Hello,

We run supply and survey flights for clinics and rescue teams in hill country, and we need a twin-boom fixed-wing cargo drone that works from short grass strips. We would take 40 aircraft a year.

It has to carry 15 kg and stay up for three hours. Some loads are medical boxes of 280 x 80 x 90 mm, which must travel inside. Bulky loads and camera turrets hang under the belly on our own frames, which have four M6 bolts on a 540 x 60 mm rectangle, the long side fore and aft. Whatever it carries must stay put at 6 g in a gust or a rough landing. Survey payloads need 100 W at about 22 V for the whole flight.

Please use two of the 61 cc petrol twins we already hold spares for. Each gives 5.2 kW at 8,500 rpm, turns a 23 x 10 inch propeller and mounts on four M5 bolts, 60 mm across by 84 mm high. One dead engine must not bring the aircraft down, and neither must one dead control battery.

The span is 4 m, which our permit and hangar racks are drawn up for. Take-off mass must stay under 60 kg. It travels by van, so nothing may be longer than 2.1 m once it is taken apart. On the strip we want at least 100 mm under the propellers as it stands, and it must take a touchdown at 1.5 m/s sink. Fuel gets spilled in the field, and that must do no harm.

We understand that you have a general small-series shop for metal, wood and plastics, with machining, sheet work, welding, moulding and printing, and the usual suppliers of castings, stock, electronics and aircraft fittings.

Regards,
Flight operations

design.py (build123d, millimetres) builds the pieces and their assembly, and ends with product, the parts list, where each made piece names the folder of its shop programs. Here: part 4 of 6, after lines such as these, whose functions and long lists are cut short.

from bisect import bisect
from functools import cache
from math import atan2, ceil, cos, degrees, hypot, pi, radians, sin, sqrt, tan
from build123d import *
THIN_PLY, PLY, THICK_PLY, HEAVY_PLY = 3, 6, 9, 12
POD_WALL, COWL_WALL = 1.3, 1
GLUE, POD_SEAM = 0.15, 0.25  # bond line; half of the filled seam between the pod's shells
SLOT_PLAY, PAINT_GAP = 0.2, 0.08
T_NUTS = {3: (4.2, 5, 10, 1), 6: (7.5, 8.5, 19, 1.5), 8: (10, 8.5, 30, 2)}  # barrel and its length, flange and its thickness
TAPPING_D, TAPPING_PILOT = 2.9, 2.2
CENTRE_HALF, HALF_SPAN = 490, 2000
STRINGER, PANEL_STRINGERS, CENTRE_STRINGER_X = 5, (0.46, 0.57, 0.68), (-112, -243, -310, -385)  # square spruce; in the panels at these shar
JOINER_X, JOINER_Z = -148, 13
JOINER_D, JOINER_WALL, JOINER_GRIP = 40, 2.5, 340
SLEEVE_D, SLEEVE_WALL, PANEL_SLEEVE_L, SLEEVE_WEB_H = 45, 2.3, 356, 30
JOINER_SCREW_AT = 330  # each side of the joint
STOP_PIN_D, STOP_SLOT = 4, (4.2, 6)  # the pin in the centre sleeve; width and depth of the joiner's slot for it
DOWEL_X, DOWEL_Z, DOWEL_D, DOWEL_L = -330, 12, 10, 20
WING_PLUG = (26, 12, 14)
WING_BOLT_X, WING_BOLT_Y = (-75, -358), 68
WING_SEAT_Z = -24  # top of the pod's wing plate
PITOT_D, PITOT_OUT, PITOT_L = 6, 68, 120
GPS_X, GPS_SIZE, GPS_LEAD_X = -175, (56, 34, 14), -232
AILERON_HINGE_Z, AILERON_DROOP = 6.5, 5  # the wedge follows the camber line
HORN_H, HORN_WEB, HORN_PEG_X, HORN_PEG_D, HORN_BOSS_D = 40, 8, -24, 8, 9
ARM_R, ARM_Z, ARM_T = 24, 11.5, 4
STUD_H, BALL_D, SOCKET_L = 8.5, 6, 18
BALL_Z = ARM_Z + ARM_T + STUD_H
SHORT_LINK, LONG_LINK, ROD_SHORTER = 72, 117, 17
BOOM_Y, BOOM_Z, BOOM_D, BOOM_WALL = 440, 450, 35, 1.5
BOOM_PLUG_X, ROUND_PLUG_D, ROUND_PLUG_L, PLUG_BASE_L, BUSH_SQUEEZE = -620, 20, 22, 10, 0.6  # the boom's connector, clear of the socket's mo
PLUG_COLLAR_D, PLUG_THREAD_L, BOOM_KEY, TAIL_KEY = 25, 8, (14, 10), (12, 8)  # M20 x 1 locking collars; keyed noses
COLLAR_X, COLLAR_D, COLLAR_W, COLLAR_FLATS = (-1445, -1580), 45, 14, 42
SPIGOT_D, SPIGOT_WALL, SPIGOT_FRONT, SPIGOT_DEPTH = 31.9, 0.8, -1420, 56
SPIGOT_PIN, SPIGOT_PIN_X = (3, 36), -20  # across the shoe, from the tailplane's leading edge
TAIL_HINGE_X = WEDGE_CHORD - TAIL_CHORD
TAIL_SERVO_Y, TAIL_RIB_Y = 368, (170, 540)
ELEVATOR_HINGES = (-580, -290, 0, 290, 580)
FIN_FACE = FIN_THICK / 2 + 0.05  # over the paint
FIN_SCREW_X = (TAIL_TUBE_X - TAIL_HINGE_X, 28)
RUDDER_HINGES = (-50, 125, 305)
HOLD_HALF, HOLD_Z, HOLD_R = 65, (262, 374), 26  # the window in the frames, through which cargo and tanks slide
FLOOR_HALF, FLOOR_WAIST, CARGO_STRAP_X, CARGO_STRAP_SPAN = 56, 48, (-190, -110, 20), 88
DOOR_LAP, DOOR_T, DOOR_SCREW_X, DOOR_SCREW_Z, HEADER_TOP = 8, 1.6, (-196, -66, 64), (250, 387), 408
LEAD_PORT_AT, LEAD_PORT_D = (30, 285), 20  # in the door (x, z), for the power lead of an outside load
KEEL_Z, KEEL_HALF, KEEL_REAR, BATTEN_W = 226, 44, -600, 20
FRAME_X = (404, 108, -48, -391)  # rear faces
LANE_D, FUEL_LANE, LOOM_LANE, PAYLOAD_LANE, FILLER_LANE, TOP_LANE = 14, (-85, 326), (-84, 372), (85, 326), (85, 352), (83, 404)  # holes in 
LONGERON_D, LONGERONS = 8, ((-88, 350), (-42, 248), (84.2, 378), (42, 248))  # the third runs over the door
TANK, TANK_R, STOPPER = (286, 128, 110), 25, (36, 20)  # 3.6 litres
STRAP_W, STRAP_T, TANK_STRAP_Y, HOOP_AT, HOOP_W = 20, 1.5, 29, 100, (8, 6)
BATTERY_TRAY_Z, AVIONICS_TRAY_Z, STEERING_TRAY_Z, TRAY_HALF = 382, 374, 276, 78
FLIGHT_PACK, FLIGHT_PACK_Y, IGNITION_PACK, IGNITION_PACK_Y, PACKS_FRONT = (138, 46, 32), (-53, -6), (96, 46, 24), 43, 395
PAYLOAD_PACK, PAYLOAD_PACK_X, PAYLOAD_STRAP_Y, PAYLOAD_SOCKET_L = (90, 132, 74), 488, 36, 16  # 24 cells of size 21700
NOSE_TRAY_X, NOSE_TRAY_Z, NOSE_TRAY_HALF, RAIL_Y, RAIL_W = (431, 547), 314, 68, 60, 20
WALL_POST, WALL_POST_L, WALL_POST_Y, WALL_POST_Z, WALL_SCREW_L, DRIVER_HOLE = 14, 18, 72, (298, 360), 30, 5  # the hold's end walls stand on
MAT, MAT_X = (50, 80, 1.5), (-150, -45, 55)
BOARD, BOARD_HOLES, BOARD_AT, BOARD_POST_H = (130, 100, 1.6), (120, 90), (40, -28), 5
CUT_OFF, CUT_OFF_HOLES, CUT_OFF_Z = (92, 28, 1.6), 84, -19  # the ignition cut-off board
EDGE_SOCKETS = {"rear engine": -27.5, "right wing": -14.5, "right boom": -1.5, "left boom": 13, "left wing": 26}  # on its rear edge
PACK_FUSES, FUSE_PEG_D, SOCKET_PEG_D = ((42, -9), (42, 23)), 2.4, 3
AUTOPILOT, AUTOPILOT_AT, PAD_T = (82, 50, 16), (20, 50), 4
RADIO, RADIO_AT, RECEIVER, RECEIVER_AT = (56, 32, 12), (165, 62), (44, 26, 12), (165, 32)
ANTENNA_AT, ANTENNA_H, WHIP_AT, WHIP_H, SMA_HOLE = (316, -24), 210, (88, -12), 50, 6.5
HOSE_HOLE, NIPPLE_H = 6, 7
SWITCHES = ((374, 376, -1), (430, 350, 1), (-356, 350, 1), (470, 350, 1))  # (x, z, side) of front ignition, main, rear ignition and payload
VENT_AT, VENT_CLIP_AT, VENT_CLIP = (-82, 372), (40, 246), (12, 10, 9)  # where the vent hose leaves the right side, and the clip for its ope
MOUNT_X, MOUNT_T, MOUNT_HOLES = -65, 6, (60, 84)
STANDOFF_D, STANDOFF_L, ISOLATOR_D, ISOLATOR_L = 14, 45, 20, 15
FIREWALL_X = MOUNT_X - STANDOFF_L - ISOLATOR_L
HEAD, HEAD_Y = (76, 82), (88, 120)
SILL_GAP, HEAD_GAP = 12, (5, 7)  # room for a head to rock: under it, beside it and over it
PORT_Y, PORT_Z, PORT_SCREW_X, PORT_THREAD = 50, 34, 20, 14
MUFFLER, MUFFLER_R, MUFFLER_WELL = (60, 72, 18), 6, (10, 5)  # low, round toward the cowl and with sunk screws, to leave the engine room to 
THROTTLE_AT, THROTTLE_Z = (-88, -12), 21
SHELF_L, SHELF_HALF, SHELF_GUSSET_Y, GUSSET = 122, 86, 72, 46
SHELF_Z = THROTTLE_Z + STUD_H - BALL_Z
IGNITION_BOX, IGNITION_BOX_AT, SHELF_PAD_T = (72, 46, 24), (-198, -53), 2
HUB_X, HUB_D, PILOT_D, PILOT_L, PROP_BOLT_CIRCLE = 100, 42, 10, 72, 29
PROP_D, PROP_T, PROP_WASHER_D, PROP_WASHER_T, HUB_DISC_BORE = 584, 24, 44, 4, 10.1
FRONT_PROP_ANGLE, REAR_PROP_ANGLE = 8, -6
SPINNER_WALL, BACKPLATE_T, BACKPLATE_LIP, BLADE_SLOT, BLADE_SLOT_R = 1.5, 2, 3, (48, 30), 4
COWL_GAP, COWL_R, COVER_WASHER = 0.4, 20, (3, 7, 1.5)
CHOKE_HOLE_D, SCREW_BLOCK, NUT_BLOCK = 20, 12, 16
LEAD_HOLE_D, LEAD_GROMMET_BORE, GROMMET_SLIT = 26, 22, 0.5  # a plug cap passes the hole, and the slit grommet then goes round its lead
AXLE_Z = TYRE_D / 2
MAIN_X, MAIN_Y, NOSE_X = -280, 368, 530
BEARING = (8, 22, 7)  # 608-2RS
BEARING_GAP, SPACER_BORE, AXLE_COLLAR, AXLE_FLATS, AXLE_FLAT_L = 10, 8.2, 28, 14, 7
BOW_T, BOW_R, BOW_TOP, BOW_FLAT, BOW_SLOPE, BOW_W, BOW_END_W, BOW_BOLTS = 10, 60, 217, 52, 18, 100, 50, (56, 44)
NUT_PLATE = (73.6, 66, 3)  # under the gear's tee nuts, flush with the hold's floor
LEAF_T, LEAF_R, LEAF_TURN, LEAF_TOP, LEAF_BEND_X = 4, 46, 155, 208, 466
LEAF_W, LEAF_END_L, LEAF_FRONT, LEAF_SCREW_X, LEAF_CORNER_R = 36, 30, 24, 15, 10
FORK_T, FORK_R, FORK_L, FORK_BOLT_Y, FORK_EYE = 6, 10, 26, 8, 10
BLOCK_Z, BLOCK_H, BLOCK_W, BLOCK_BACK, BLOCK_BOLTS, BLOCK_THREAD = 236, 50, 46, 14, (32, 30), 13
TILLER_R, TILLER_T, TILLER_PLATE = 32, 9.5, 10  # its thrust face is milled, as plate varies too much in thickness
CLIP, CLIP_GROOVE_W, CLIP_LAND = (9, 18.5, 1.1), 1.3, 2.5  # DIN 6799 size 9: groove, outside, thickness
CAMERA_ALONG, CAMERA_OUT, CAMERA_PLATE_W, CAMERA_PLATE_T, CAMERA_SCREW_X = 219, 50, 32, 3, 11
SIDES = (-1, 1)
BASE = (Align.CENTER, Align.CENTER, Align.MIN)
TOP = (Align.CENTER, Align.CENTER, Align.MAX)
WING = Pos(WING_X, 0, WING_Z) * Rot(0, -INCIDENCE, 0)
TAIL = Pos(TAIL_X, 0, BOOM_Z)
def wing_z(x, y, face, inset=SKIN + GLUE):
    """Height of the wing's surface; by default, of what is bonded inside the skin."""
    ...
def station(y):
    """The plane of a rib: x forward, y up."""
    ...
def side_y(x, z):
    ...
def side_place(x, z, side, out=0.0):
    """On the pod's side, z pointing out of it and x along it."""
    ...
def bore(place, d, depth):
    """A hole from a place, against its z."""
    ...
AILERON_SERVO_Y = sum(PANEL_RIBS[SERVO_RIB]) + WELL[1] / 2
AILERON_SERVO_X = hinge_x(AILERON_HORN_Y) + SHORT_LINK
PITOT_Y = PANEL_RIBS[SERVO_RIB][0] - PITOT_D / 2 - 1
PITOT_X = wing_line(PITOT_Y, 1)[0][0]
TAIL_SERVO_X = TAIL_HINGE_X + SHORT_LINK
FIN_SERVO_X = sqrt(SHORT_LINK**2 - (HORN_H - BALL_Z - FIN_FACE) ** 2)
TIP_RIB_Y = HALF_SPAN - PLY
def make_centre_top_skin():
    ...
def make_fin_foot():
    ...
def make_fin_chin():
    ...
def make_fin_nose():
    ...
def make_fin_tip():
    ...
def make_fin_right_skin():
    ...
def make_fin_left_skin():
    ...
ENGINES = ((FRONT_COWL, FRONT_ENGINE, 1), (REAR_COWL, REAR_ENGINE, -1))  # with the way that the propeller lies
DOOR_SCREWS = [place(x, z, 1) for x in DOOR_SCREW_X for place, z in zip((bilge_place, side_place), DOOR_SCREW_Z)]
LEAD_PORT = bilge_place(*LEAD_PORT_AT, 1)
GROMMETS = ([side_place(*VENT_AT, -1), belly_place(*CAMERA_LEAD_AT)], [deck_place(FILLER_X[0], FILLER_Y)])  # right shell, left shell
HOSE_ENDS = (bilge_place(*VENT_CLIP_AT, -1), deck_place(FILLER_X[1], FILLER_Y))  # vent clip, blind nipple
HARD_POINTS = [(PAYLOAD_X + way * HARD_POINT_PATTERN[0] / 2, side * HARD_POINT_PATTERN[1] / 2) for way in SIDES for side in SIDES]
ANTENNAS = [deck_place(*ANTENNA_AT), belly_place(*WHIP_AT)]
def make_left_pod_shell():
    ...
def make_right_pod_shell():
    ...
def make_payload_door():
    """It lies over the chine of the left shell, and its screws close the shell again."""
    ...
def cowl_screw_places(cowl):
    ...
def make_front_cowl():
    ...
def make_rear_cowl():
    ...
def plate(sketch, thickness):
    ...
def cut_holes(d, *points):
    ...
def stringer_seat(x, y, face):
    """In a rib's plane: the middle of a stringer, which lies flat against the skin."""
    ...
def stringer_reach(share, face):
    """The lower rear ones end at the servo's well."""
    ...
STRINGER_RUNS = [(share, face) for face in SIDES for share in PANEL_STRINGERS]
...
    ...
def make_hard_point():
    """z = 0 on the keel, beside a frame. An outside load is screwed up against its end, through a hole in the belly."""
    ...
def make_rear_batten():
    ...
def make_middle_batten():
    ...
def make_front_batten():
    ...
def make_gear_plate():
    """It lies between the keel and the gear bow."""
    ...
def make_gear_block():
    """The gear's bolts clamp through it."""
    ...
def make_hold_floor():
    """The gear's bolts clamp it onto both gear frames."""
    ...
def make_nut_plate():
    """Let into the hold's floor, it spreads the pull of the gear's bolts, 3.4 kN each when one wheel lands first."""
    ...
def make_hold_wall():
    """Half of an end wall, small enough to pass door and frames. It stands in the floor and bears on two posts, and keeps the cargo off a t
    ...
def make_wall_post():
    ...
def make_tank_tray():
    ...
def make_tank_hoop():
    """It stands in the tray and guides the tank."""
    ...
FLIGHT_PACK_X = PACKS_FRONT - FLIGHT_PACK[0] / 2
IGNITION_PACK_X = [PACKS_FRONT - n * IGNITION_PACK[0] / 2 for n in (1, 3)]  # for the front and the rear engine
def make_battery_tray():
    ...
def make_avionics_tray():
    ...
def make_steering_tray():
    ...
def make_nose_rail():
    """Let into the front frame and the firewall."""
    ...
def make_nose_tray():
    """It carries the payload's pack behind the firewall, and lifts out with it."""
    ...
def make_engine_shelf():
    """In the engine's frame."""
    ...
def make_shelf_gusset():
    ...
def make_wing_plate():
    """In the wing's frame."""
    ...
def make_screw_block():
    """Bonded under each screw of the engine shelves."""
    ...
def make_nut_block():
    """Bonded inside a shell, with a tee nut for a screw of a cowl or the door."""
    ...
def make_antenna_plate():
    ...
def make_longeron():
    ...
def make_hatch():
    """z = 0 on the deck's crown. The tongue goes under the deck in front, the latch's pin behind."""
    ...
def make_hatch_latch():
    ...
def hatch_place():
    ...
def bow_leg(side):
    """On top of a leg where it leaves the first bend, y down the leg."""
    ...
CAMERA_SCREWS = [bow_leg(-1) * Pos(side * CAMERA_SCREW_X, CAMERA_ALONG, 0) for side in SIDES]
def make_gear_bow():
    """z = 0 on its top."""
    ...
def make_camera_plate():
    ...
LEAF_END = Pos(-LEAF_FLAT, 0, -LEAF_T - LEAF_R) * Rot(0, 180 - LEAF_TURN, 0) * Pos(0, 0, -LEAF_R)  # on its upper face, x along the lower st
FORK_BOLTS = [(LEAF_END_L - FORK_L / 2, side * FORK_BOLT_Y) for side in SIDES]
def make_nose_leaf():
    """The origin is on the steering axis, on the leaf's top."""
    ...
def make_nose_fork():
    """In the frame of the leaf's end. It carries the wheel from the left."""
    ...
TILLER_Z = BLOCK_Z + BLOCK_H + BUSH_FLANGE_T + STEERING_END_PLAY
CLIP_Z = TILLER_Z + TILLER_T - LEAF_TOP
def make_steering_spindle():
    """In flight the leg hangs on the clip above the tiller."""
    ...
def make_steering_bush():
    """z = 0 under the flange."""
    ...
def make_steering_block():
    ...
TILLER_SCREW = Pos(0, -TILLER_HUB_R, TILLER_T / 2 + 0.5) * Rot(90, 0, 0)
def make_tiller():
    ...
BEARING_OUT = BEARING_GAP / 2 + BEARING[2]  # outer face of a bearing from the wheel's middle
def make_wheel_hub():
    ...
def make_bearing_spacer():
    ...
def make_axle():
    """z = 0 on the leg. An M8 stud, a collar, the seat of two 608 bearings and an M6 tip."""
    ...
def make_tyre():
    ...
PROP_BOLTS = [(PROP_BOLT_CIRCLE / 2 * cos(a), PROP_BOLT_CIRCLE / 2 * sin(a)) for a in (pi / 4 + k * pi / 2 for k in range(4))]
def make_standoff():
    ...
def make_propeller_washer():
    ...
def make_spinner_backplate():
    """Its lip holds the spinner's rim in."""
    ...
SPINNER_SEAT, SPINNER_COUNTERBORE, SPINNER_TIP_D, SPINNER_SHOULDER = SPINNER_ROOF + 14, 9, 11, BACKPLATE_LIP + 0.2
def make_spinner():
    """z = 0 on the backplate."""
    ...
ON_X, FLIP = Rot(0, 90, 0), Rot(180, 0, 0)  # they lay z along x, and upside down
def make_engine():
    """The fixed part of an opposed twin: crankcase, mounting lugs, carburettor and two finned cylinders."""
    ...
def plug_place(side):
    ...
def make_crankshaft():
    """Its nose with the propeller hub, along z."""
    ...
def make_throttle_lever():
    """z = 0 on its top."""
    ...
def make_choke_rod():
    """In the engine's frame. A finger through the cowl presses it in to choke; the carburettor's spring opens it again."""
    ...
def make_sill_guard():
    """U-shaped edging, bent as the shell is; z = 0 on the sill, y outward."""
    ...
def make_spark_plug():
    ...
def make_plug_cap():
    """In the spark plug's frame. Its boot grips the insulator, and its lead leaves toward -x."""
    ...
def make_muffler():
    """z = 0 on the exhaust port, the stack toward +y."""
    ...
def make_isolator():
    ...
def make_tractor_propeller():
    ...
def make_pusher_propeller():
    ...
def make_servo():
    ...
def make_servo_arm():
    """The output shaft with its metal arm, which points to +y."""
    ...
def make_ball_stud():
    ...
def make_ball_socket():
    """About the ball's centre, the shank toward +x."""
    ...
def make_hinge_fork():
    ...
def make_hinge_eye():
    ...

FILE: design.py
def case(length, width, height, radius=3):
    with BuildPart() as part:
        with BuildSketch():
            RectangleRounded(length, width, radius)
        extrude(amount=height)
    return part.part


def make_flight_pack():
    return case(*FLIGHT_PACK)


def make_payload_pack():
    return case(*PAYLOAD_PACK)


def make_ignition_pack():
    return case(*IGNITION_PACK)


def make_ignition_box():
    return case(*IGNITION_BOX)


def make_shelf_pad():
    return case(*IGNITION_BOX[:2], SHELF_PAD_T)


def make_autopilot():
    return case(*AUTOPILOT, 6)


def make_autopilot_pad():
    return case(*AUTOPILOT[:2], PAD_T, 6)


def make_radio():
    return case(*RADIO)


def make_receiver():
    return case(*RECEIVER)


def make_satellite_antenna():
    with BuildPart() as puck:
        add(case(*GPS_SIZE, 9))
        fillet(puck.faces().sort_by(Axis.Z)[-1].edges(), 4)
    return puck.part


def board(size, holes, pegs=()):
    with BuildSketch() as shape:
        RectangleRounded(*size[:2], 3)
        cut_holes(3.2, *holes)
        for d, point in pegs:
            cut_holes(d, point)
    return plate(shape.sketch, size[2])


def make_power_board():
    return board(BOARD, BOARD_POINTS, [*((SOCKET_PEG_D, (4.7 - BOARD[0] / 2, y)) for y in EDGE_SOCKETS.values()), *((FUSE_PEG_D, point) for point in PACK_FUSES)])


def make_cut_off_board():
    return board(CUT_OFF, [(side * CUT_OFF_HOLES / 2, 0) for side in SIDES])


def make_board_spacer():
    return turned((1.6, 0), (3, 0), (3, BOARD_POST_H), (1.6, BOARD_POST_H))


def make_tank():
    """It lies on z = 0, its stopper toward +x."""
    with BuildPart() as tank:
        for wall, mode in ((0, Mode.ADD), (1.5, Mode.SUBTRACT)):
            with BuildPart(mode=mode) as body:
                with Locations((0, 0, TANK[2] / 2)):
                    Box(*(size - 2 * wall for size in TANK))
                fillet(body.edges(), TANK_R - wall)
        with Locations(Pos(TANK[0] / 2 - 0.5, 0, TANK[2] / 2) * ON_X):
            Cylinder(STOPPER[0] / 2, STOPPER[1] + 0.5, align=BASE)
    return tank.part


def strap(inside):
    """A closed strap along x round an outline (y, z)."""
    with BuildPart() as part:
        with BuildSketch(Plane.YZ):
            offset(inside, STRAP_T)
            add(inside, mode=Mode.SUBTRACT)
        extrude(amount=STRAP_W / 2, both=True)
    return part.part


def make_tank_strap():
    with BuildSketch() as inside:
        with Locations((0, (TANK[2] - PLY) / 2)):
            Rectangle(TANK[0], TANK[2] + PLY)
        fillet(inside.vertices().group_by(Axis.Y)[-1], TANK_R)
    return strap(inside.sketch)


def pack_strap(width, height, tray):
    with BuildSketch() as inside:
        with Locations((0, (height - tray) / 2)):
            Rectangle(width, height + tray)
    return strap(inside.sketch)


def make_flight_pack_strap():
    return pack_strap(*FLIGHT_PACK[::2], PLY)


def make_ignition_pack_strap():
    return pack_strap(2 * IGNITION_PACK[0], IGNITION_PACK[2], PLY)


def make_payload_pack_strap():
    return pack_strap(*PAYLOAD_PACK[::2], PLY + SHELF_PAD_T)


def make_shelf_strap():
    return pack_strap(*IGNITION_BOX[1:], PLY + SHELF_PAD_T)


def make_cargo_strap():
    return pack_strap(CARGO_STRAP_SPAN, 0, PLY)


def grommet(bore_d, hole_d, wall):
    """z = 0 on the outside of the wall."""
    inner, waist, rim, lip = bore_d / 2, hole_d / 2, hole_d / 2 + 1, 1.2
    return turned((inner, -wall - lip), (rim, -wall - lip), (rim, -wall), (waist, -wall), (waist, 0), (rim, 0), (rim, lip), (inner, lip))


def make_lead_grommet():
    with BuildPart() as part:
        add(grommet(LEAD_GROMMET_BORE, LEAD_HOLE_D, COWL_WALL))
        Box(LEAD_HOLE_D, GROMMET_SLIT, LEAD_HOLE_D, align=(Align.MIN, Align.CENTER, Align.CENTER), mode=Mode.SUBTRACT)
    return part.part


def make_cargo_mat():
    return case(*MAT)


def make_blind_nipple():
    """The filling hose is parked on it, which shuts the hose."""
    shank = HOSE_HOLE / 2 - GLUE
    return turned((0, -3), (shank, -3), (shank, GLUE), (4.5, GLUE), (4.5, 1.2), (1.3, 1.2), (1.3, NIPPLE_H - 3), (1.6, NIPPLE_H - 3), (1.1, NIPPLE_H), (0, NIPPLE_H))


VENT_CLIP_Z = VENT_CLIP[2] - 4


def make_vent_clip():
    """It holds the vent hose, which lies along x, off the shell."""
    with BuildPart() as clip:
        with Locations((0, 0, GLUE)):
            Box(*VENT_CLIP, align=BASE)
            Cylinder(HOSE_HOLE / 2 - GLUE, 3, align=TOP)
        fillet(clip.edges().filter_by(Axis.X).group_by(Axis.Z)[-1], 3)
        bore(Pos(VENT_CLIP[0] / 2, 0, VENT_CLIP_Z) * ON_X, 4.1, VENT_CLIP[0])
    return clip.part


def make_rod_antenna():
    return turned((0, -8), (3, -8), (3, 0), (6.5, 0), (6.5, 26), (5.5, 30), (3.5, ANTENNA_H - 2), (2.5, ANTENNA_H), (0, ANTENNA_H))


def make_whip_antenna():
    return turned((0, -5), (3, -5), (3, 0), (5, 0), (5, 8), (3, 12), (2.5, WHIP_H), (0, WHIP_H))


def make_pitot_probe():
    """Along x from the leading edge, with its pressure sensor in the square foot."""
    with BuildPart() as probe:
        with Locations(ON_X):
            add(turned((0, PITOT_OUT - PITOT_L), (PITOT_D / 2, PITOT_OUT - PITOT_L), (PITOT_D / 2, PITOT_OUT - 6), (1.2, PITOT_OUT), (0.8, PITOT_OUT), (0.8, PITOT_OUT - 20), (0, PITOT_OUT - 20)))
        with Locations((PITOT_OUT - PITOT_L + 12, 0, 0)):
            Box(26, PITOT_D + 2, PITOT_D + 2)
    return probe.part

def make_camera():
    """On its foot, looking forward and down."""
    with BuildPart() as camera:
        Cylinder(9, 14, align=BASE)
        with Locations(Pos(6, 0, 26) * Rot(0, 110, 0)):
            add(turned((0, -32), (12, -32), (16, -27), (16, 30), (13, 30), (13, 27), (0, 27)))
        bore(Rot(180, 0, 0), 4, 9)
    return camera.part


def make_switch():
    """A snap-in rocker; z = 0 on the panel."""
    with BuildPart() as switch:
        Box(21, 15, 2, align=BASE)
        Box(19, 12.7, 11, align=TOP)
        Box(7.8, 4.8, 17, align=TOP)
        with BuildSketch(Plane.XZ):
            Polygon((-8.3, 2), (8.3, 2), (8.3, 5), (0, 3), (-8.3, 3), align=None)
        extrude(amount=5, both=True)
        with BuildSketch(Plane.XZ):
            Polygon((-9.5, -7), (9.5, -7), (10.2, -1.6), (-10.2, -1.6), align=None)
        extrude(amount=3, both=True)
    return switch.part


def connector(outline, length, key, way):
    """z = 0 on the mating face. A plug (way 1) has a keyed nose with a lead-in, a socket the room for it."""
    with BuildPart() as half:
        extrude(outline, amount=-length)
        with BuildSketch():
            Trapezoid(key[0] + 0.15 * (1 - way), key[1] + 0.15 * (1 - way), 75)
        extrude(amount=way * (6.1 - 0.1 * way), mode=Mode.ADD if way > 0 else Mode.SUBTRACT)
        if way > 0:
            chamfer(half.faces().sort_by(Axis.Z)[-1].edges(), 2 * EASE)
    return half.part


def make_wing_plug():
    return connector(Rectangle(*WING_PLUG[:2]), WING_PLUG[2], (20, 7), 1)


def make_wing_receptacle():
    return connector(Rectangle(*WING_PLUG[:2]), WING_PLUG[2], (20, 7), -1)


def make_payload_socket():
    """z = 0 under its flange."""
    body = connector(Circle(LANE_D / 2 - 0.1), PAYLOAD_SOCKET_L + 2, (9, 6), -1)
    with BuildPart() as socket:
        add(Pos(0, 0, 2) * body)
        add(ring(LANE_D - 1, LANE_D + 4, 2))
    return socket.part


TAIL_PLUG_NECK = PLUG_THREAD_L + 2


def make_tail_plug():
    """Its base is bonded into the spigot's nose, and its threaded neck stands out."""
    neck = connector(Circle(ROUND_PLUG_D / 2), TAIL_PLUG_NECK, TAIL_KEY, 1)
    with BuildPart() as plug:
        add(neck)
        with Locations((0, 0, -TAIL_PLUG_NECK)):
            Cylinder(SPIGOT_D / 2 - SPIGOT_WALL - 0.1, PLUG_BASE_L, align=TOP)
    return plug.part


def make_boom_plug():
    return connector(Circle(ROUND_PLUG_D / 2), ROUND_PLUG_L, BOOM_KEY, 1)


def locking_receptacle(key):
    """On the end of a lead. Its collar is screwed onto the plug by hand, which draws the contacts home and keeps them there."""
    r, collar = ROUND_PLUG_D / 2, PLUG_COLLAR_D / 2
    body = connector(Circle(r), ROUND_PLUG_L, key, -1)
    with BuildPart() as half:
        add(body)
        add(turned((r - 1, -PLUG_THREAD_L), (collar - 1, -PLUG_THREAD_L), (collar, 1 - PLUG_THREAD_L), (collar, PLUG_THREAD_L), (r + EASE, PLUG_THREAD_L), (r, PLUG_THREAD_L - EASE), (r, 0), (r - 1, 0)))
    return half.part


def make_tail_receptacle():
    return locking_receptacle(TAIL_KEY)


def make_boom_receptacle():
    return locking_receptacle(BOOM_KEY)


def make_plug_bush():
    """On the boom's plug. It is a push fit in the boom, and keeps the locked connector from rattling."""
    return ring(ROUND_PLUG_D + SLOT_PLAY, BOOM_D - 2 * BOOM_WALL + BUSH_SQUEEZE, PLUG_BASE_L)


# ---------------------------------------------------------------- Standard parts

CAP_HEADS = {4: (7, 4, 3), 5: (8.5, 5, 4), 6: (10, 6, 5), 8: (13, 8, 6)}  # across, high, key
BUTTON_HEADS = {3: (5.7, 1.65, 2), 4: (7.6, 2.2, 2.5), 5: (9.5, 2.75, 3)}
LOCK_NUTS = {4: (7, 3.2, 5), 5: (8, 4.7, 6.2), 6: (10, 5.2, 7), 8: (13, 6.8, 9.2)}  # across flats, hexagon, overall
WASHERS = {5: (5.3, 10, 1), 6: (6.4, 12, 1.6)}


def socket_screw(d, length, head, top):
    across_head, high, key = head
    with BuildPart() as screw:
        add(turned((0, -length), (0.38 * d, -length), (d / 2, 0.12 * d - length), (d / 2, 0), (across_head / 2, 0), *top, (0, high)))
        with BuildSketch(Plane.XY.offset(high)):
            RegularPolygon(key / 2, 6, major_radius=False)
        extrude(amount=-0.55 * high, mode=Mode.SUBTRACT)
    return screw.part


@cache
def cap_screw(d, length):
    r, high = CAP_HEADS[d][0] / 2, CAP_HEADS[d][1]
    return socket_screw(d, length, CAP_HEADS[d], ((r, 0.9 * high), (r - 0.08 * d, high)))


@cache
def button_screw(d, length):
    r, high = BUTTON_HEADS[d][0] / 2, BUTTON_HEADS[d][1]
    return socket_screw(d, length, BUTTON_HEADS[d], ((r, 0.15 * high), (0.9 * r, 0.4 * high), (0.42 * r, high)))


@cache
def tapping_screw(length):
    r = TAPPING_D / 2
    with BuildPart() as screw:
        add(turned((0, -length), (0.3, -length), (r, 2.3 - length), (r, 0), (2.75, 0), (2.75, 1.4), (1.8, 2.4), (0, 2.4)))
        with Locations((0, 0, 2.4)):
            Box(3, 0.7, 2.6, mode=Mode.SUBTRACT)
            Box(0.7, 3, 2.6, mode=Mode.SUBTRACT)
    return screw.part


def nut(d, flats, hexagon, overall):
    with BuildPart() as part:
        with BuildSketch():
            RegularPolygon(flats / 2, 6, major_radius=False)
        extrude(amount=hexagon)
        if overall > hexagon:
            Cylinder(0.46 * flats, overall, align=BASE)
        bore(Pos(0, 0, overall), d, overall)
    return part.part


@cache
def lock_nut(d):
    return nut(d, *LOCK_NUTS[d])


def ring(inner, outer, high):
    return turned((inner / 2, 0), (outer / 2, 0), (outer / 2, high), (inner / 2, high))


@cache
def washer(d):
    return ring(*WASHERS[d])


def e_clip():
    """Open toward +x."""
    with BuildPart() as clip:
        add(ring(*CLIP))
        Box(CLIP[1], 0.84 * CLIP[0], 4, align=(Align.MIN, Align.CENTER, Align.CENTER), mode=Mode.SUBTRACT)
    return clip.part


def t_nut(d):
    """z = 0 under the flange, the barrel toward -z."""
    barrel, length, flange, thick = T_NUTS[d]
    return turned((d / 2, -length), (barrel / 2, -length), (barrel / 2, 0), (flange / 2, 0), (flange / 2, thick), (d / 2, thick))


def pin(d, length, ease):
    return turned((0, 0), (d / 2 - ease, 0), (d / 2, ease), (d / 2, length - ease), (d / 2 - ease, length), (0, length))


def threaded_rod(d, length):
    return turned((0, -length), (0.38 * d, -length), (d / 2, 0.12 * d - length), (d / 2, 0), (0, 0))


def insert(d, length):
    return turned((d / 2, -length), (d / 2 + 0.5, -length), (d / 2 + 0.5, 0), (d / 2, 0))


# ---------------------------------------------------------------- Where the copies stand. Of a pair, the right one comes first

ABOUT, SPANWISE = Rot(0, 0, 180), Rot(0, 0, 90)
ENGINE_AT = [Pos(x, 0, z) * Rot(0, 0, 90 - 90 * way) for _, (x, z), way in ENGINES]
BOOM_AT = [Pos(0, side * BOOM_Y, BOOM_Z) for side in SIDES]
FIN_AT = [TAIL * fin_place(side) for side in SIDES]
FIN_OUT = [TAIL * fin_outward(side) for side in SIDES]


def upright_at(x):
    return Plane.YZ.offset(x).location


def rib_places(frame, *ribs):
    return [frame * station(y + thickness if side > 0 else -y).location for side in SIDES for y, thickness in ribs]


def spar_place(x, thickness, side=1):
    return Pos(x, 0, 0) * Rot(0, 0, 90 - 90 * side) * upright_at(-thickness / 2)


def at_joints(x, z, turn):
    """On the wing joints; turn(side) lays the piece's axis along the span."""
    return [WING * Pos(x, side * CENTRE_HALF, z) * turn(side) for side in SIDES]


def outboard(side):
    return Rot(-90 * side, 0, 0)


AILERON_LINES = [WING * hinge_line(side) * Pos(0, side * AILERON_MIDDLE, AILERON_HINGE_Z) for side in SIDES]
DROOP = Rot(0, -AILERON_DROOP, 0)
ELEVATOR_AT = TAIL * Pos(TAIL_HINGE_X, 0, 0)
AILERON_AT = [line * DROOP * Rot(90 - 90 * side, 0, 0) for side, line in zip(SIDES, AILERON_LINES)]
HINGES = [  # place, and the turn of the eye
    *((line * Pos(0, y, 0), DROOP) for line in AILERON_LINES for y in AILERON_HINGES),
    *((ELEVATOR_AT * Pos(0, y, 0), Pos()) for y in ELEVATOR_HINGES),
    *((fin * Pos(0, y, 0), Pos()) for fin in FIN_AT for y in RUDDER_HINGES),
]
AILERON_HORNS = [line * DROOP * Pos(0, side * AILERON_HORN_AT, 0) * FLIP for side, line in zip(SIDES, AILERON_LINES)]
TAIL_HORNS = [*(ELEVATOR_AT * Pos(0, side * (TAIL_SERVO_Y - ARM_R), 0) for side in SIDES), *(fin * Pos(0, -side * ARM_R, 0) for side, fin in zip(SIDES, FIN_OUT))]
LEVERS = [engine * Pos(*THROTTLE_AT, THROTTLE_Z) for engine in ENGINE_AT]
LEAF_AT, TILLER_AT, BOW_AT = Pos(NOSE_X, 0, LEAF_TOP), Pos(NOSE_X, 0, TILLER_Z), Pos(MAIN_X, 0, BOW_TOP)

LINKAGES = [  # name, body that it moves, servo, side to which the arm points (-1: the servo's +y), seat of the far ball stud
    *((f"{name} aileron", f"{name} aileron", WING * Pos(AILERON_SERVO_X, side * AILERON_SERVO_Y, AILERON_HINGE_Z - HORN_H + BALL_Z) * FLIP, side, horn_at * horn_top(-AILERON_DROOP)) for name, side, horn_at in zip(("right", "left"), SIDES, AILERON_HORNS)),
    *((f"{name} elevator", "elevator", TAIL * Pos(TAIL_SERVO_X, side * TAIL_SERVO_Y, HORN_H - BALL_Z), side, horn_at * horn_top(0)) for name, side, horn_at in zip(("right", "left"), SIDES, TAIL_HORNS)),
    *((f"{name} rudder", f"{name} rudder", fin * Pos(FIN_SERVO_X, 0, FIN_FACE), side, horn_at * horn_top(0)) for name, side, fin, horn_at in zip(("right", "left"), SIDES, FIN_OUT, TAIL_HORNS[2:])),
    ("steering", "nose leg", Pos(*STEERING_SERVO_AT, STEERING_TRAY_Z + PLY) * ABOUT, 1, TILLER_AT * Pos(0, TILLER_R, TILLER_T)),
    *((f"{name} throttle", f"{name} throttle", engine * Pos(*THROTTLE_SERVO_AT, SHELF_Z) * ABOUT, 1, lever * Pos(0, ARM_R, 0)) for name, engine, lever in zip(("front", "rear"), ENGINE_AT, LEVERS)),
]
SERVOS = [servo for _, _, servo, _, _ in LINKAGES]
ARMS = [servo * Rot(0, 0, 90 + 90 * side) for _, _, servo, side, _ in LINKAGES]
STUDS = [stud for arm, linkage in zip(ARMS, LINKAGES) for stud in (arm * Pos(0, ARM_R, ARM_Z + ARM_T), linkage[-1])]
BALLS = [(stud * Pos(0, 0, STUD_H)).position for stud in STUDS]


def ball_socket_place(k):
    """On ball k, pointing at the other ball of its rod."""
    way, up = (BALLS[k ^ 1] - BALLS[k]).normalized(), STUDS[k].z_axis.direction
    return Plane(BALLS[k], x_dir=way, z_dir=up - way * up.dot(way)).location


BALL_SOCKETS = [ball_socket_place(k) for k in range(len(BALLS))]
RODS = [socket * Pos(ROD_SHORTER / 2, 0, 0) * Rot(0, -90, 0) for socket in BALL_SOCKETS[::2]]
SHORT_LINKS = len(LINKAGES) - len(ENGINES)

AXLES = [*(Pos(MAIN_X, side * (MAIN_Y - AXLE_COLLAR), AXLE_Z) * outboard(side) for side in SIDES), Pos(NOSE_X, AXLE_COLLAR, AXLE_Z) * outboard(-1)]
WHEELS = [axle * Pos(0, 0, AXLE_COLLAR) for axle in AXLES]
BEARINGS = [wheel * Pos(0, 0, z) for wheel in WHEELS for z in (-BEARING_OUT, BEARING_GAP / 2)]
CAMERA_PLATE_AT = BOW_AT * bow_leg(-1) * Pos(0, CAMERA_ALONG, 0) * ABOUT
BOW_BOLT_AT = [BOW_AT * Pos(x, y, -BOW_T) * FLIP for x, y in BOW_POINTS]

CRANKS = [engine * Rot(angle, 0, 0) * ON_X for engine, angle in zip(ENGINE_AT, (FRONT_PROP_ANGLE, REAR_PROP_ANGLE))]
PROPS = [crank * Pos(0, 0, HUB_X + under) for crank, under in zip(CRANKS, (BACKPLATE_T + PROP_WASHER_T, 0))]
SPINNER_AT = CRANKS[0] * Pos(0, 0, HUB_X + BACKPLATE_T)
MOUNTS = [engine * Pos(FIREWALL_X, y, z) * ON_X for engine in ENGINE_AT for y, z in MOUNT_POINTS]
MUFFLERS = [engine * Rot(0, 0, 90 - 90 * side) * Pos(0, PORT_Y, PORT_Z) for engine in ENGINE_AT for side in SIDES]
FIREWALL_BOLTS = [*(mount * Pos(0, 0, -THICK_PLY) * FLIP for mount in MOUNTS), *(Pos(FIREWALL_AT[0] + THICK_PLY, y, z) * ON_X for y, z in BLOCK_POINTS)]
IGNITION_BOXES = [engine * Pos(*IGNITION_BOX_AT, SHELF_Z + SHELF_PAD_T) for engine in ENGINE_AT]
PAYLOAD_PACK_AT = Pos(PAYLOAD_PACK_X, 0, NOSE_TRAY_Z + PLY + SHELF_PAD_T)
SHELF_PADS = [place * Pos(0, 0, -SHELF_PAD_T) for place in (*IGNITION_BOXES, *(PAYLOAD_PACK_AT * Pos(0, side * PAYLOAD_STRAP_Y, 0) for side in SIDES))]
GUSSET_SEATS = [engine * Pos(FIREWALL_X - THICK_PLY, side * SHELF_GUSSET_Y, SHELF_Z - PLY) for engine in ENGINE_AT for side in SIDES]
CUT_OFFS = [engine * Plane((FIREWALL_X - THICK_PLY - BOARD_POST_H, 0, CUT_OFF_Z), x_dir=(0, -1, 0), z_dir=(-1, 0, 0)).location for engine in ENGINE_AT]
POWER_BOARD_AT = Pos(*BOARD_AT, AVIONICS_TRAY_Z + PLY + BOARD_POST_H)
BOARD_SCREWS = [*(POWER_BOARD_AT * Pos(x, y, 0) for x, y in BOARD_POINTS), *(place * Pos(side * CUT_OFF_HOLES / 2, 0, 0) for place in CUT_OFFS for side in SIDES)]
TANKS = [Pos(sum(bay) / 2, 0, HOLD_Z[0]) * turn for bay, turn in zip(TANK_BAYS, (ABOUT, Pos()))]  # their stoppers face the hold
BATTERY_FLOOR = BATTERY_TRAY_Z + PLY
WING_BOLTS = [WING * Pos(x, side * WING_BOLT_Y, 0) for x in WING_BOLT_X for side in SIDES]
COLLARS = [boom * Pos(x, 0, 0) for boom in BOOM_AT for x in COLLAR_X]
FIN_SCREWS = [fin * Pos(x, 0, 0) for fin in FIN_OUT for x in FIN_SCREW_X]
COWL_SCREWS = [place for cowl, _, _ in ENGINES for place in cowl_screw_places(cowl)]


def cowl_block_place(x, z, side):
    """On a nut block's outer face, z into the pod. Where the side bulges, the flat block stands further in."""
    bulge = side_y(x, z) - sum(side_y(x + way * NUT_BLOCK / 2, z) for way in SIDES) / 2
    return side_place(x, z, side, -POD_WALL - 0.06 - max(bulge, 0)) * FLIP


def guard_place(x, z, side):
    """On the sill under the cylinder head of an engine at x, z."""
    low = z - HEAD[1] / 2 - SILL_GAP
    rear, middle, front = (side_y(x + way * HEAD[0] / 2, low) - POD_WALL / 2 for way in (-1, 0, 1))
    return Pos(x, side * middle, low) * Rot(0, 0, 90 - 90 * side + side * degrees(atan2(front - rear, HEAD[0])))


NUT_BLOCKS = [*(cowl_block_place(x, z, side) for cowl, _, _ in ENGINES for x, z in cowl["screws"] for side in SIDES), *(place * Pos(0, 0, -POD_WALL - 0.06) * FLIP for place in DOOR_SCREWS[::2])]
COVER_NUTS = [*(place * Pos(0, 0, PLY) for place in NUT_BLOCKS), *(HEADER_AT * Pos(x, 0, THICK_PLY) for x in DOOR_SCREW_X)]
SHELF_SCREWS_AT = [*(engine * Pos(x, y, SHELF_Z) for engine in ENGINE_AT for x, y in SHELF_SCREWS), *(Pos(x, y, NOSE_TRAY_Z + PLY) for x, y in NOSE_TRAY_SCREWS)]
DOOR_SCREWS_AT = [place * Pos(0, 0, PAINT_GAP + DOOR_T) for place in DOOR_SCREWS]
COVER_SCREWS = [*(place * Pos(0, 0, COVER_WASHER[2]) for place in COWL_SCREWS), *DOOR_SCREWS_AT[::2]]
GUARDS = [guard_place(x, z, side) for _, (x, z), _ in ENGINES for side in SIDES]
LEAD_GROMMETS = [side_place(*cowl["lead"], side, COWL_GAP + COWL_WALL) for cowl, _, _ in ENGINES for side in SIDES]
SPARK_PLUGS = [engine * plug_place(side) for engine in ENGINE_AT for side in SIDES]
HOLD_WALLS = [spar_place(x + way * (WALL_POST_L + PLY / 2), PLY, side) for x, way in HOLD_ENDS for side in SIDES]
WALL_POSTS = [Pos(x, y, z) * Rot(0, 90 * way, 0) for x, way in HOLD_ENDS for y, z in WALL_POINTS]  # z points into the hold
TAIL_PLUG_X = SPIGOT_FRONT + TAIL_PLUG_NECK
JOINER_ENDS = [(side, way) for side in SIDES for way in SIDES]  # way 1: in the outer panel
JOINER_SCREWS = [WING * Pos(JOINER_X, side * (CENTRE_HALF + way * JOINER_SCREW_AT), JOINER_Z) for side, way in JOINER_ENDS]
JOINER_NUTS = [WING * Pos(JOINER_X, side * (CENTRE_HALF + way * JOINER_GRIP), JOINER_Z) * ON_X * outboard(side * way) for side, way in JOINER_ENDS]
CENTRE_STRINGERS = [(WING * station(0).location * stringer_seat(x, 0, face), face) for face in SIDES for x in CENTRE_STRINGER_X]
LONG_RUNS, SHORT_RUNS = ([run for run in STRINGER_RUNS if (stringer_reach(*run) == TIP_RIB_Y) == long] for long in (True, False))
BLOCKED_HINGES = 2 * len(AILERON_HINGES) + len(ELEVATOR_HINGES)
PITOT_AT = WING * Pos(PITOT_X, PITOT_Y, 0)
GPS_AT = WING * Pos(GPS_X, 0, wing_z(GPS_X, 0, 1, -GLUE))

if __name__ == "__main__":
    longeron, tank_tray, wing_nut, screw_block, cover_washer = make_longeron(), make_tank_tray(), t_nut(8), make_screw_block(), ring(*COVER_WASHER)
    short_tapper, tank, tank_strap, flight_pack = tapping_screw(9.5), make_tank(), make_tank_strap(), make_flight_pack()
    flight_pack_strap, cut_off_board, board_spacer, long_tapper = make_flight_pack_strap(), make_cut_off_board(), make_board_spacer(), tapping_screw(13)
    antenna_nut, switch, engine, crankshaft = nut(6, 10, 3, 3), make_switch(), make_engine(), make_crankshaft()
    throttle_lever, spark_plug, muffler, isolator = make_throttle_lever(), make_spark_plug(), make_muffler(), make_isolator()
    standoff, engine_shelf, gusset, ignition_box = make_standoff(), make_engine_shelf(), make_shelf_gusset(), make_ignition_box()
    ignition_pack, shelf_strap, propeller_washer, gear_nut = make_ignition_pack(), make_shelf_strap(), make_propeller_washer(), t_nut(6)
    steering_bush, axle, wheel_hub, tyre = make_steering_bush(), make_axle(), make_wheel_hub(), make_tyre()
    inner_ring, outer_ring, bearing_spacer, centre_cap = ring(BEARING[0], 12.5, BEARING[2]), ring(13, *BEARING[1:]), make_bearing_spacer(), make_centre_cap()
    inner_rib, middle_rib, boom_rib, end_rib = make_inner_rib(), make_middle_rib(), make_boom_rib(), make_end_rib()
    bolt_plate, wing_post, wing_receptacle, main_spar = make_bolt_plate(), make_wing_post(), make_wing_receptacle(), make_main_spar()
    front_spar, aileron_spar, panel_cap, root_rib = make_front_spar(), make_aileron_spar(), make_panel_cap(), make_root_rib()
    rib_a, rib_b, rib_c, rib_d = make_rib_a(), make_rib_b(), make_rib_c(), make_rib_d()
    rib_e, rib_f, rib_g, tip_rib = make_rib_e(), make_rib_f(), make_rib_g(), make_tip_rib()
    panel_sleeve, joiner, dowel, wing_plug = make_panel_sleeve(), make_joiner(), pin(DOWEL_D, DOWEL_L, 1), make_wing_plug()
    boom_ring, plug_bush, boom_socket, boom_fairing = make_boom_ring(), make_plug_bush(), make_boom_socket(), make_boom_fairing()
    boom, boom_plug, boom_receptacle, boom_collar = make_boom(), make_boom_plug(), make_boom_receptacle(), make_boom_collar()
    tail_rib, boom_shoe, tail_spigot, fin_insert = make_tail_rib(), make_boom_shoe(), make_tail_spigot(), insert(4, 8)
    fin_core, fin_right_skin, fin_left_skin, aileron_frame = make_fin_core(), make_fin_right_skin(), make_fin_left_skin(), make_aileron_frame()
    aileron_skin, elevator_skin, rudder_skin = make_aileron_skin(), make_elevator_skin(), make_rudder_skin()
    rudder_frame, hinge_fork, hinge_eye, aileron_horn = make_rudder_frame(), make_hinge_fork(), make_hinge_eye(), make_aileron_horn()
    tail_horn, servo_well, servo, servo_arm = make_tail_horn(), make_servo_well(), make_servo(), make_servo_arm()
    ball_stud, ball_socket, short_rod, long_rod = make_ball_stud(), make_ball_socket(), threaded_rod(3, SHORT_LINK - ROD_SHORTER), threaded_rod(3, LONG_LINK - ROD_SHORTER)
    horn_insert, shelf_pad, payload_pack_strap, rod_nut = insert(3, 5), make_shelf_pad(), make_payload_pack_strap(), nut(3, 5.5, 2.4, 2.4)
    sleeve_web, joiner_nut, tail_plug, tail_receptacle = make_sleeve_web(), make_joiner_nut(), make_tail_plug(), make_tail_receptacle()
    hose_grommet, lead_grommet, sill_guard, choke_rod = grommet(4, HOSE_HOLE, POD_WALL), make_lead_grommet(), make_sill_guard(), make_choke_rod()
    tank_hoop, nose_rail, nut_block, cover_nut, cargo_strap = make_tank_hoop(), make_nose_rail(), make_nut_block(), t_nut(3), make_cargo_strap()
    centre_stringer, long_stringer, short_stringer, hinge_block = make_centre_stringer(), make_long_stringer(), make_short_stringer(), make_hinge_block()
    stop_pin, spigot_pin, outer_tail_nose = pin(STOP_PIN_D, SLEEVE_D, 0.4), pin(*SPIGOT_PIN, 0.3), make_outer_tail_nose()
    post_foot, hard_point, hold_wall, wall_post, cargo_mat = make_post_foot(), make_hard_point(), make_hold_wall(), make_wall_post(), make_cargo_mat()
    fin_foot, fin_chin, fin_nose, fin_tip, plug_cap = make_fin_foot(), make_fin_chin(), make_fin_nose(), make_fin_tip(), make_plug_cap()

    assembly = Compound(
        children=[
            # Pod
            make_left_pod_shell(),  # Left pod shell-1
            make_right_pod_shell(),  # Right pod shell-1
            make_front_cowl(),  # Front cowl-1
            make_rear_cowl(),  # Rear cowl-1
            make_payload_door(),  # Payload door-1
            Pos(0, 0, KEEL_Z) * make_keel(),  # Keel-1
            make_rear_batten(),  # Rear batten-1
            make_middle_batten(),  # Middle batten-1
            make_front_batten(),  # Front batten-1
            upright_at(FIREWALL_AT[0]) * make_front_firewall(),  # Front firewall-1
            upright_at(FRAME_X[0]) * make_front_frame(),  # Front frame-1
            upright_at(FRAME_X[1]) * make_bay_frame(),  # Bay frame-1
            upright_at(FRAME_X[2]) * make_wing_frame(),  # Wing frame-1
            upright_at(GEAR_FRAME_X[1]) * make_front_gear_frame(),  # Front gear frame-1
            upright_at(GEAR_FRAME_X[0]) * make_rear_gear_frame(),  # Rear gear frame-1
            upright_at(FRAME_X[3]) * make_rear_frame(),  # Rear frame-1
            upright_at(FIREWALL_AT[1]) * make_rear_firewall(),  # Rear firewall-1
            *[Pos(0, y, z) * longeron for y, z in LONGERONS],  # Longeron
            HEADER_AT * make_door_header(),  # Door header-1
            Pos(0, 0, FLOOR_Z) * make_hold_floor(),  # Hold floor-1
            *[Pos(x, 0, HOLD_Z[0]) * cargo_strap for x in CARGO_STRAP_X],  # Cargo strap
            *[Pos(x, 0, HOLD_Z[0]) * cargo_mat for x in MAT_X],  # Cargo mat
            *[place * hold_wall for place in HOLD_WALLS],  # Hold wall
            *[place * wall_post for place in WALL_POSTS],  # Wall post
            *[place * Pos(0, 0, -PLY) * FLIP * cover_nut for place in WALL_POSTS],  # Wall tee nut
            *[place * Pos(0, 0, WALL_POST_L + PLY) * button_screw(3, WALL_SCREW_L) for place in WALL_POSTS],  # Wall screw

            *[Pos(x, y, KEEL_TOP) * hard_point for x, y in HARD_POINTS],  # Hard point
            *[Pos(sum(bay) / 2, 0, FLOOR_Z) * tank_tray for bay in TANK_BAYS],  # Tank tray
            *[upright_at(sum(bay) / 2 + way * HOOP_AT - PLY / 2) * tank_hoop for bay in TANK_BAYS for way in SIDES],  # Tank hoop
            Pos(0, 0, BATTERY_TRAY_Z) * make_battery_tray(),  # Battery tray-1
            Pos(0, 0, AVIONICS_TRAY_Z) * make_avionics_tray(),  # Avionics tray-1
            Pos(0, 0, STEERING_TRAY_Z) * make_steering_tray(),  # Steering tray-1
            *[Pos(0, side * RAIL_Y, NOSE_TRAY_Z - THICK_PLY) * nose_rail for side in SIDES],  # Nose rail
            Pos(0, 0, NOSE_TRAY_Z) * make_nose_tray(),  # Nose tray-1
            WING * Pos(0, 0, WING_SEAT_Z - THICK_PLY) * make_wing_plate(),  # Wing plate-1
            *[place * Pos(0, 0, WING_SEAT_Z - THICK_PLY) * FLIP * wing_nut for place in WING_BOLTS],  # Wing tee nut
            *[place * Pos(0, 0, -PLY - THICK_PLY) * screw_block for place in SHELF_SCREWS_AT[:4]],  # Screw block
            *[place * nut_block for place in NUT_BLOCKS],  # Nut block
            *[place * cover_nut for place in COVER_NUTS],  # Cover tee nut
            *[place * cover_washer for place in COWL_SCREWS],  # Cover washer
            *[place * button_screw(3, 12) for place in COVER_SCREWS],  # Cover screw
            *[place * button_screw(3, 16) for place in DOOR_SCREWS_AT[1::2]],  # Header screw
            *[place * sill_guard for place in GUARDS],  # Sill guard
            *[place * lead_grommet for place in LEAD_GROMMETS],  # Lead grommet
            *[place * hose_grommet for shell in GROMMETS for place in shell],  # Hose grommet
            LEAD_PORT * Pos(0, 0, PAINT_GAP + DOOR_T) * grommet(0, LEAD_PORT_D, DOOR_T),  # Door grommet-1
            HOSE_ENDS[0] * make_vent_clip(),  # Vent clip-1
            HOSE_ENDS[1] * make_blind_nipple(),  # Blind nipple-1
            hatch_place() * make_hatch(),  # Hatch-1
            hatch_place() * make_hatch_latch(),  # Hatch latch-1
            # Fuel and electrics
            *[place * tank for place in TANKS],  # Tank
            *[place * Pos(0, side * TANK_STRAP_Y, 0) * SPANWISE * tank_strap for place in TANKS for side in SIDES],  # Tank strap
            *[Pos(FLIGHT_PACK_X, y, BATTERY_FLOOR) * flight_pack for y in FLIGHT_PACK_Y],  # Flight pack
            *[Pos(FLIGHT_PACK_X, y, BATTERY_FLOOR) * SPANWISE * flight_pack_strap for y in FLIGHT_PACK_Y],  # Flight pack strap
            *[Pos(x, IGNITION_PACK_Y, BATTERY_FLOOR) * ignition_pack for x in IGNITION_PACK_X],  # Ignition pack
            Pos(sum(IGNITION_PACK_X) / 2, IGNITION_PACK_Y, BATTERY_FLOOR) * SPANWISE * make_ignition_pack_strap(),  # Ignition pack strap-1
            PAYLOAD_PACK_AT * make_payload_pack(),  # Payload pack-1
            *[PAYLOAD_PACK_AT * Pos(0, side * PAYLOAD_STRAP_Y, 0) * SPANWISE * payload_pack_strap for side in SIDES],  # Payload pack strap
            Pos(FRAME_X[1], *PAYLOAD_LANE) * Rot(0, -90, 0) * make_payload_socket(),  # Payload socket-1
            POWER_BOARD_AT * make_power_board(),  # Power board-1
            *[place * cut_off_board for place in CUT_OFFS],  # Cut-off board
            *[place * Pos(0, 0, -BOARD_POST_H) * board_spacer for place in BOARD_SCREWS],  # Board spacer
            *[place * Pos(0, 0, BOARD[2]) * long_tapper for place in BOARD_SCREWS],  # Board screw
            Pos(*AUTOPILOT_AT, AVIONICS_TRAY_Z + PLY) * make_autopilot_pad(),  # Autopilot pad-1
            Pos(*AUTOPILOT_AT, AVIONICS_TRAY_Z + PLY + PAD_T) * make_autopilot(),  # Autopilot-1
            Pos(*RADIO_AT, BATTERY_FLOOR) * make_radio(),  # Radio-1
            Pos(*RECEIVER_AT, BATTERY_FLOOR) * make_receiver(),  # Receiver-1
            ANTENNAS[0] * make_rod_antenna(),  # Rod antenna-1
            ANTENNAS[1] * make_whip_antenna(),  # Whip antenna-1
            ANTENNAS[0] * Pos(0, 0, -POD_WALL - THIN_PLY) * make_antenna_plate(),  # Antenna plate-1
            *[place * Pos(0, 0, -wall) * FLIP * antenna_nut for place, wall in zip(ANTENNAS, (POD_WALL + THIN_PLY, POD_WALL))],  # Antenna nut
            GPS_AT * make_satellite_antenna(),  # Satellite antenna-1
            PITOT_AT * make_pitot_probe(),  # Pitot probe-1
            *[side_place(*at) * switch for at in SWITCHES],  # Switch
            CAMERA_PLATE_AT * make_camera_plate(),  # Camera plate-1
            *[BOW_AT * place * Pos(0, 0, CAMERA_PLATE_T) * button_screw(4, 10) for place in CAMERA_SCREWS],  # Camera plate screw
            CAMERA_PLATE_AT * Pos(CAMERA_OUT, 0, CAMERA_PLATE_T) * make_camera(),  # Camera-1
            CAMERA_PLATE_AT * Pos(CAMERA_OUT, 0, 0) * FLIP * button_screw(4, 10),  # Camera screw-1
            # Engines
            *[place * engine for place in ENGINE_AT],  # Engine
            *[place * crankshaft for place in CRANKS],  # Crankshaft
            *[place * throttle_lever for place in LEVERS],  # Throttle lever
            *[place * choke_rod for place in ENGINE_AT],  # Choke rod
            *[place * spark_plug for place in SPARK_PLUGS],  # Spark plug
            *[place * plug_cap for place in SPARK_PLUGS],  # Plug cap
            *[place * muffler for place in MUFFLERS],  # Muffler
            *[place * Pos(side * PORT_SCREW_X, 0, MUFFLER[2] - MUFFLER_WELL[1]) * cap_screw(5, 25) for place in MUFFLERS for side in SIDES],  # Muffler screw
            *[place * isolator for place in MOUNTS],  # Isolator
            *[place * Pos(0, 0, ISOLATOR_L) * standoff for place in MOUNTS],  # Standoff
            *[place * Pos(0, 0, ISOLATOR_L + STANDOFF_L + MOUNT_T) * cap_screw(5, 16) for place in MOUNTS],  # Engine screw
            *[place * washer(5) for place in FIREWALL_BOLTS],  # Firewall washer
            *[place * Pos(0, 0, WASHERS[5][2]) * cap_screw(5, 16) for place in FIREWALL_BOLTS[: len(MOUNTS)]],  # Isolator screw
            *[place * Pos(0, 0, SHELF_Z - PLY) * engine_shelf for place in ENGINE_AT],  # Engine shelf
            *[place * station(PLY / 2).location * gusset for place in GUSSET_SEATS],  # Shelf gusset
            *[place * long_tapper for place in SHELF_SCREWS_AT],  # Shelf screw
            *[place * shelf_pad for place in SHELF_PADS],  # Shelf pad
            *[place * ignition_box for place in IGNITION_BOXES],  # Ignition box
            *[place * shelf_strap for place in IGNITION_BOXES],  # Shelf strap
            PROPS[0] * make_tractor_propeller(),  # Tractor propeller-1
            PROPS[1] * make_pusher_propeller(),  # Pusher propeller-1
            *[place * propeller_washer for place in (*(prop * Pos(0, 0, PROP_T) for prop in PROPS), SPINNER_AT)],  # Propeller washer
            *[PROPS[0] * Pos(x, y, PROP_T + PROP_WASHER_T) * cap_screw(5, 45) for x, y in PROP_BOLTS],  # Tractor bolt
            *[PROPS[1] * Pos(x, y, PROP_T + PROP_WASHER_T) * cap_screw(5, 40) for x, y in PROP_BOLTS],  # Pusher bolt
            CRANKS[0] * Pos(0, 0, HUB_X) * make_spinner_backplate(),  # Spinner backplate-1
            SPINNER_AT * make_spinner(),  # Spinner-1
            SPINNER_AT * Pos(0, 0, SPINNER_SEAT) * cap_screw(5, 25),  # Spinner screw-1
            # Landing gear
            Pos(MAIN_X, 0, BOW_TOP) * make_gear_plate(),  # Gear plate-1
            Pos(MAIN_X, 0, KEEL_TOP) * make_gear_block(),  # Gear block-1
            Pos(MAIN_X, 0, HOLD_Z[0] - NUT_PLATE[2]) * make_nut_plate(),  # Nut plate-1
            BOW_AT * make_gear_bow(),  # Gear bow-1
            *[Pos(MAIN_X + x, y, HOLD_Z[0]) * gear_nut for x, y in BOW_POINTS],  # Gear tee nut
            *[place * washer(6) for place in BOW_BOLT_AT],  # Gear washer
            *[place * Pos(0, 0, WASHERS[6][2]) * cap_screw(6, 55) for place in BOW_BOLT_AT],  # Gear bolt
            Pos(NOSE_X, 0, BLOCK_Z) * make_steering_block(),  # Steering block-1
            *[place * Pos(0, 0, WASHERS[5][2]) * cap_screw(5, 20) for place in FIREWALL_BOLTS[len(MOUNTS) :]],  # Block screw
            *[place * steering_bush for place in (Pos(NOSE_X, 0, BLOCK_Z) * FLIP, Pos(NOSE_X, 0, BLOCK_Z + BLOCK_H))],  # Steering bush
            LEAF_AT * make_steering_spindle(),  # Steering spindle-1
            TILLER_AT * make_tiller(),  # Tiller-1
            TILLER_AT * TILLER_SCREW * threaded_rod(4, 8),  # Tiller screw-1
            LEAF_AT * Pos(0, 0, CLIP_Z) * e_clip(),  # Spindle clip-1
            LEAF_AT * make_nose_leaf(),  # Nose leaf-1
            *[LEAF_AT * Pos(side * LEAF_SCREW_X, 0, -LEAF_T) * FLIP * cap_screw(5, 12) for side in SIDES],  # Leaf screw
            LEAF_AT * LEAF_END * make_nose_fork(),  # Nose fork-1
            *[LEAF_AT * LEAF_END * Pos(x, y, -LEAF_T) * FLIP * cap_screw(5, 18) for x, y in FORK_BOLTS],  # Fork bolt
            *[LEAF_AT * LEAF_END * Pos(x, y, FORK_T) * lock_nut(5) for x, y in FORK_BOLTS],  # Fork nut
            *[place * axle for place in AXLES],  # Axle
            *[place * Pos(0, 0, -leg) * FLIP * lock_nut(8) for place, leg in zip(AXLES, (BOW_T, BOW_T, FORK_T))],  # Axle nut
            *[place * wheel_hub for place in WHEELS],  # Wheel hub
            *[place * tyre for place in WHEELS],  # Tyre
            *[place * inner_ring for place in BEARINGS],  # Bearing inner ring
            *[place * outer_ring for place in BEARINGS],  # Bearing outer ring
            *[place * bearing_spacer for place in WHEELS],  # Bearing spacer
            *[place * Pos(0, 0, BEARING_OUT) * washer(6) for place in WHEELS],  # Wheel washer
            *[place * Pos(0, 0, BEARING_OUT + WASHERS[6][2]) * lock_nut(6) for place in WHEELS],  # Wheel nut
            # Centre wing
            WING * make_centre_top_skin(),  # Centre top skin-1
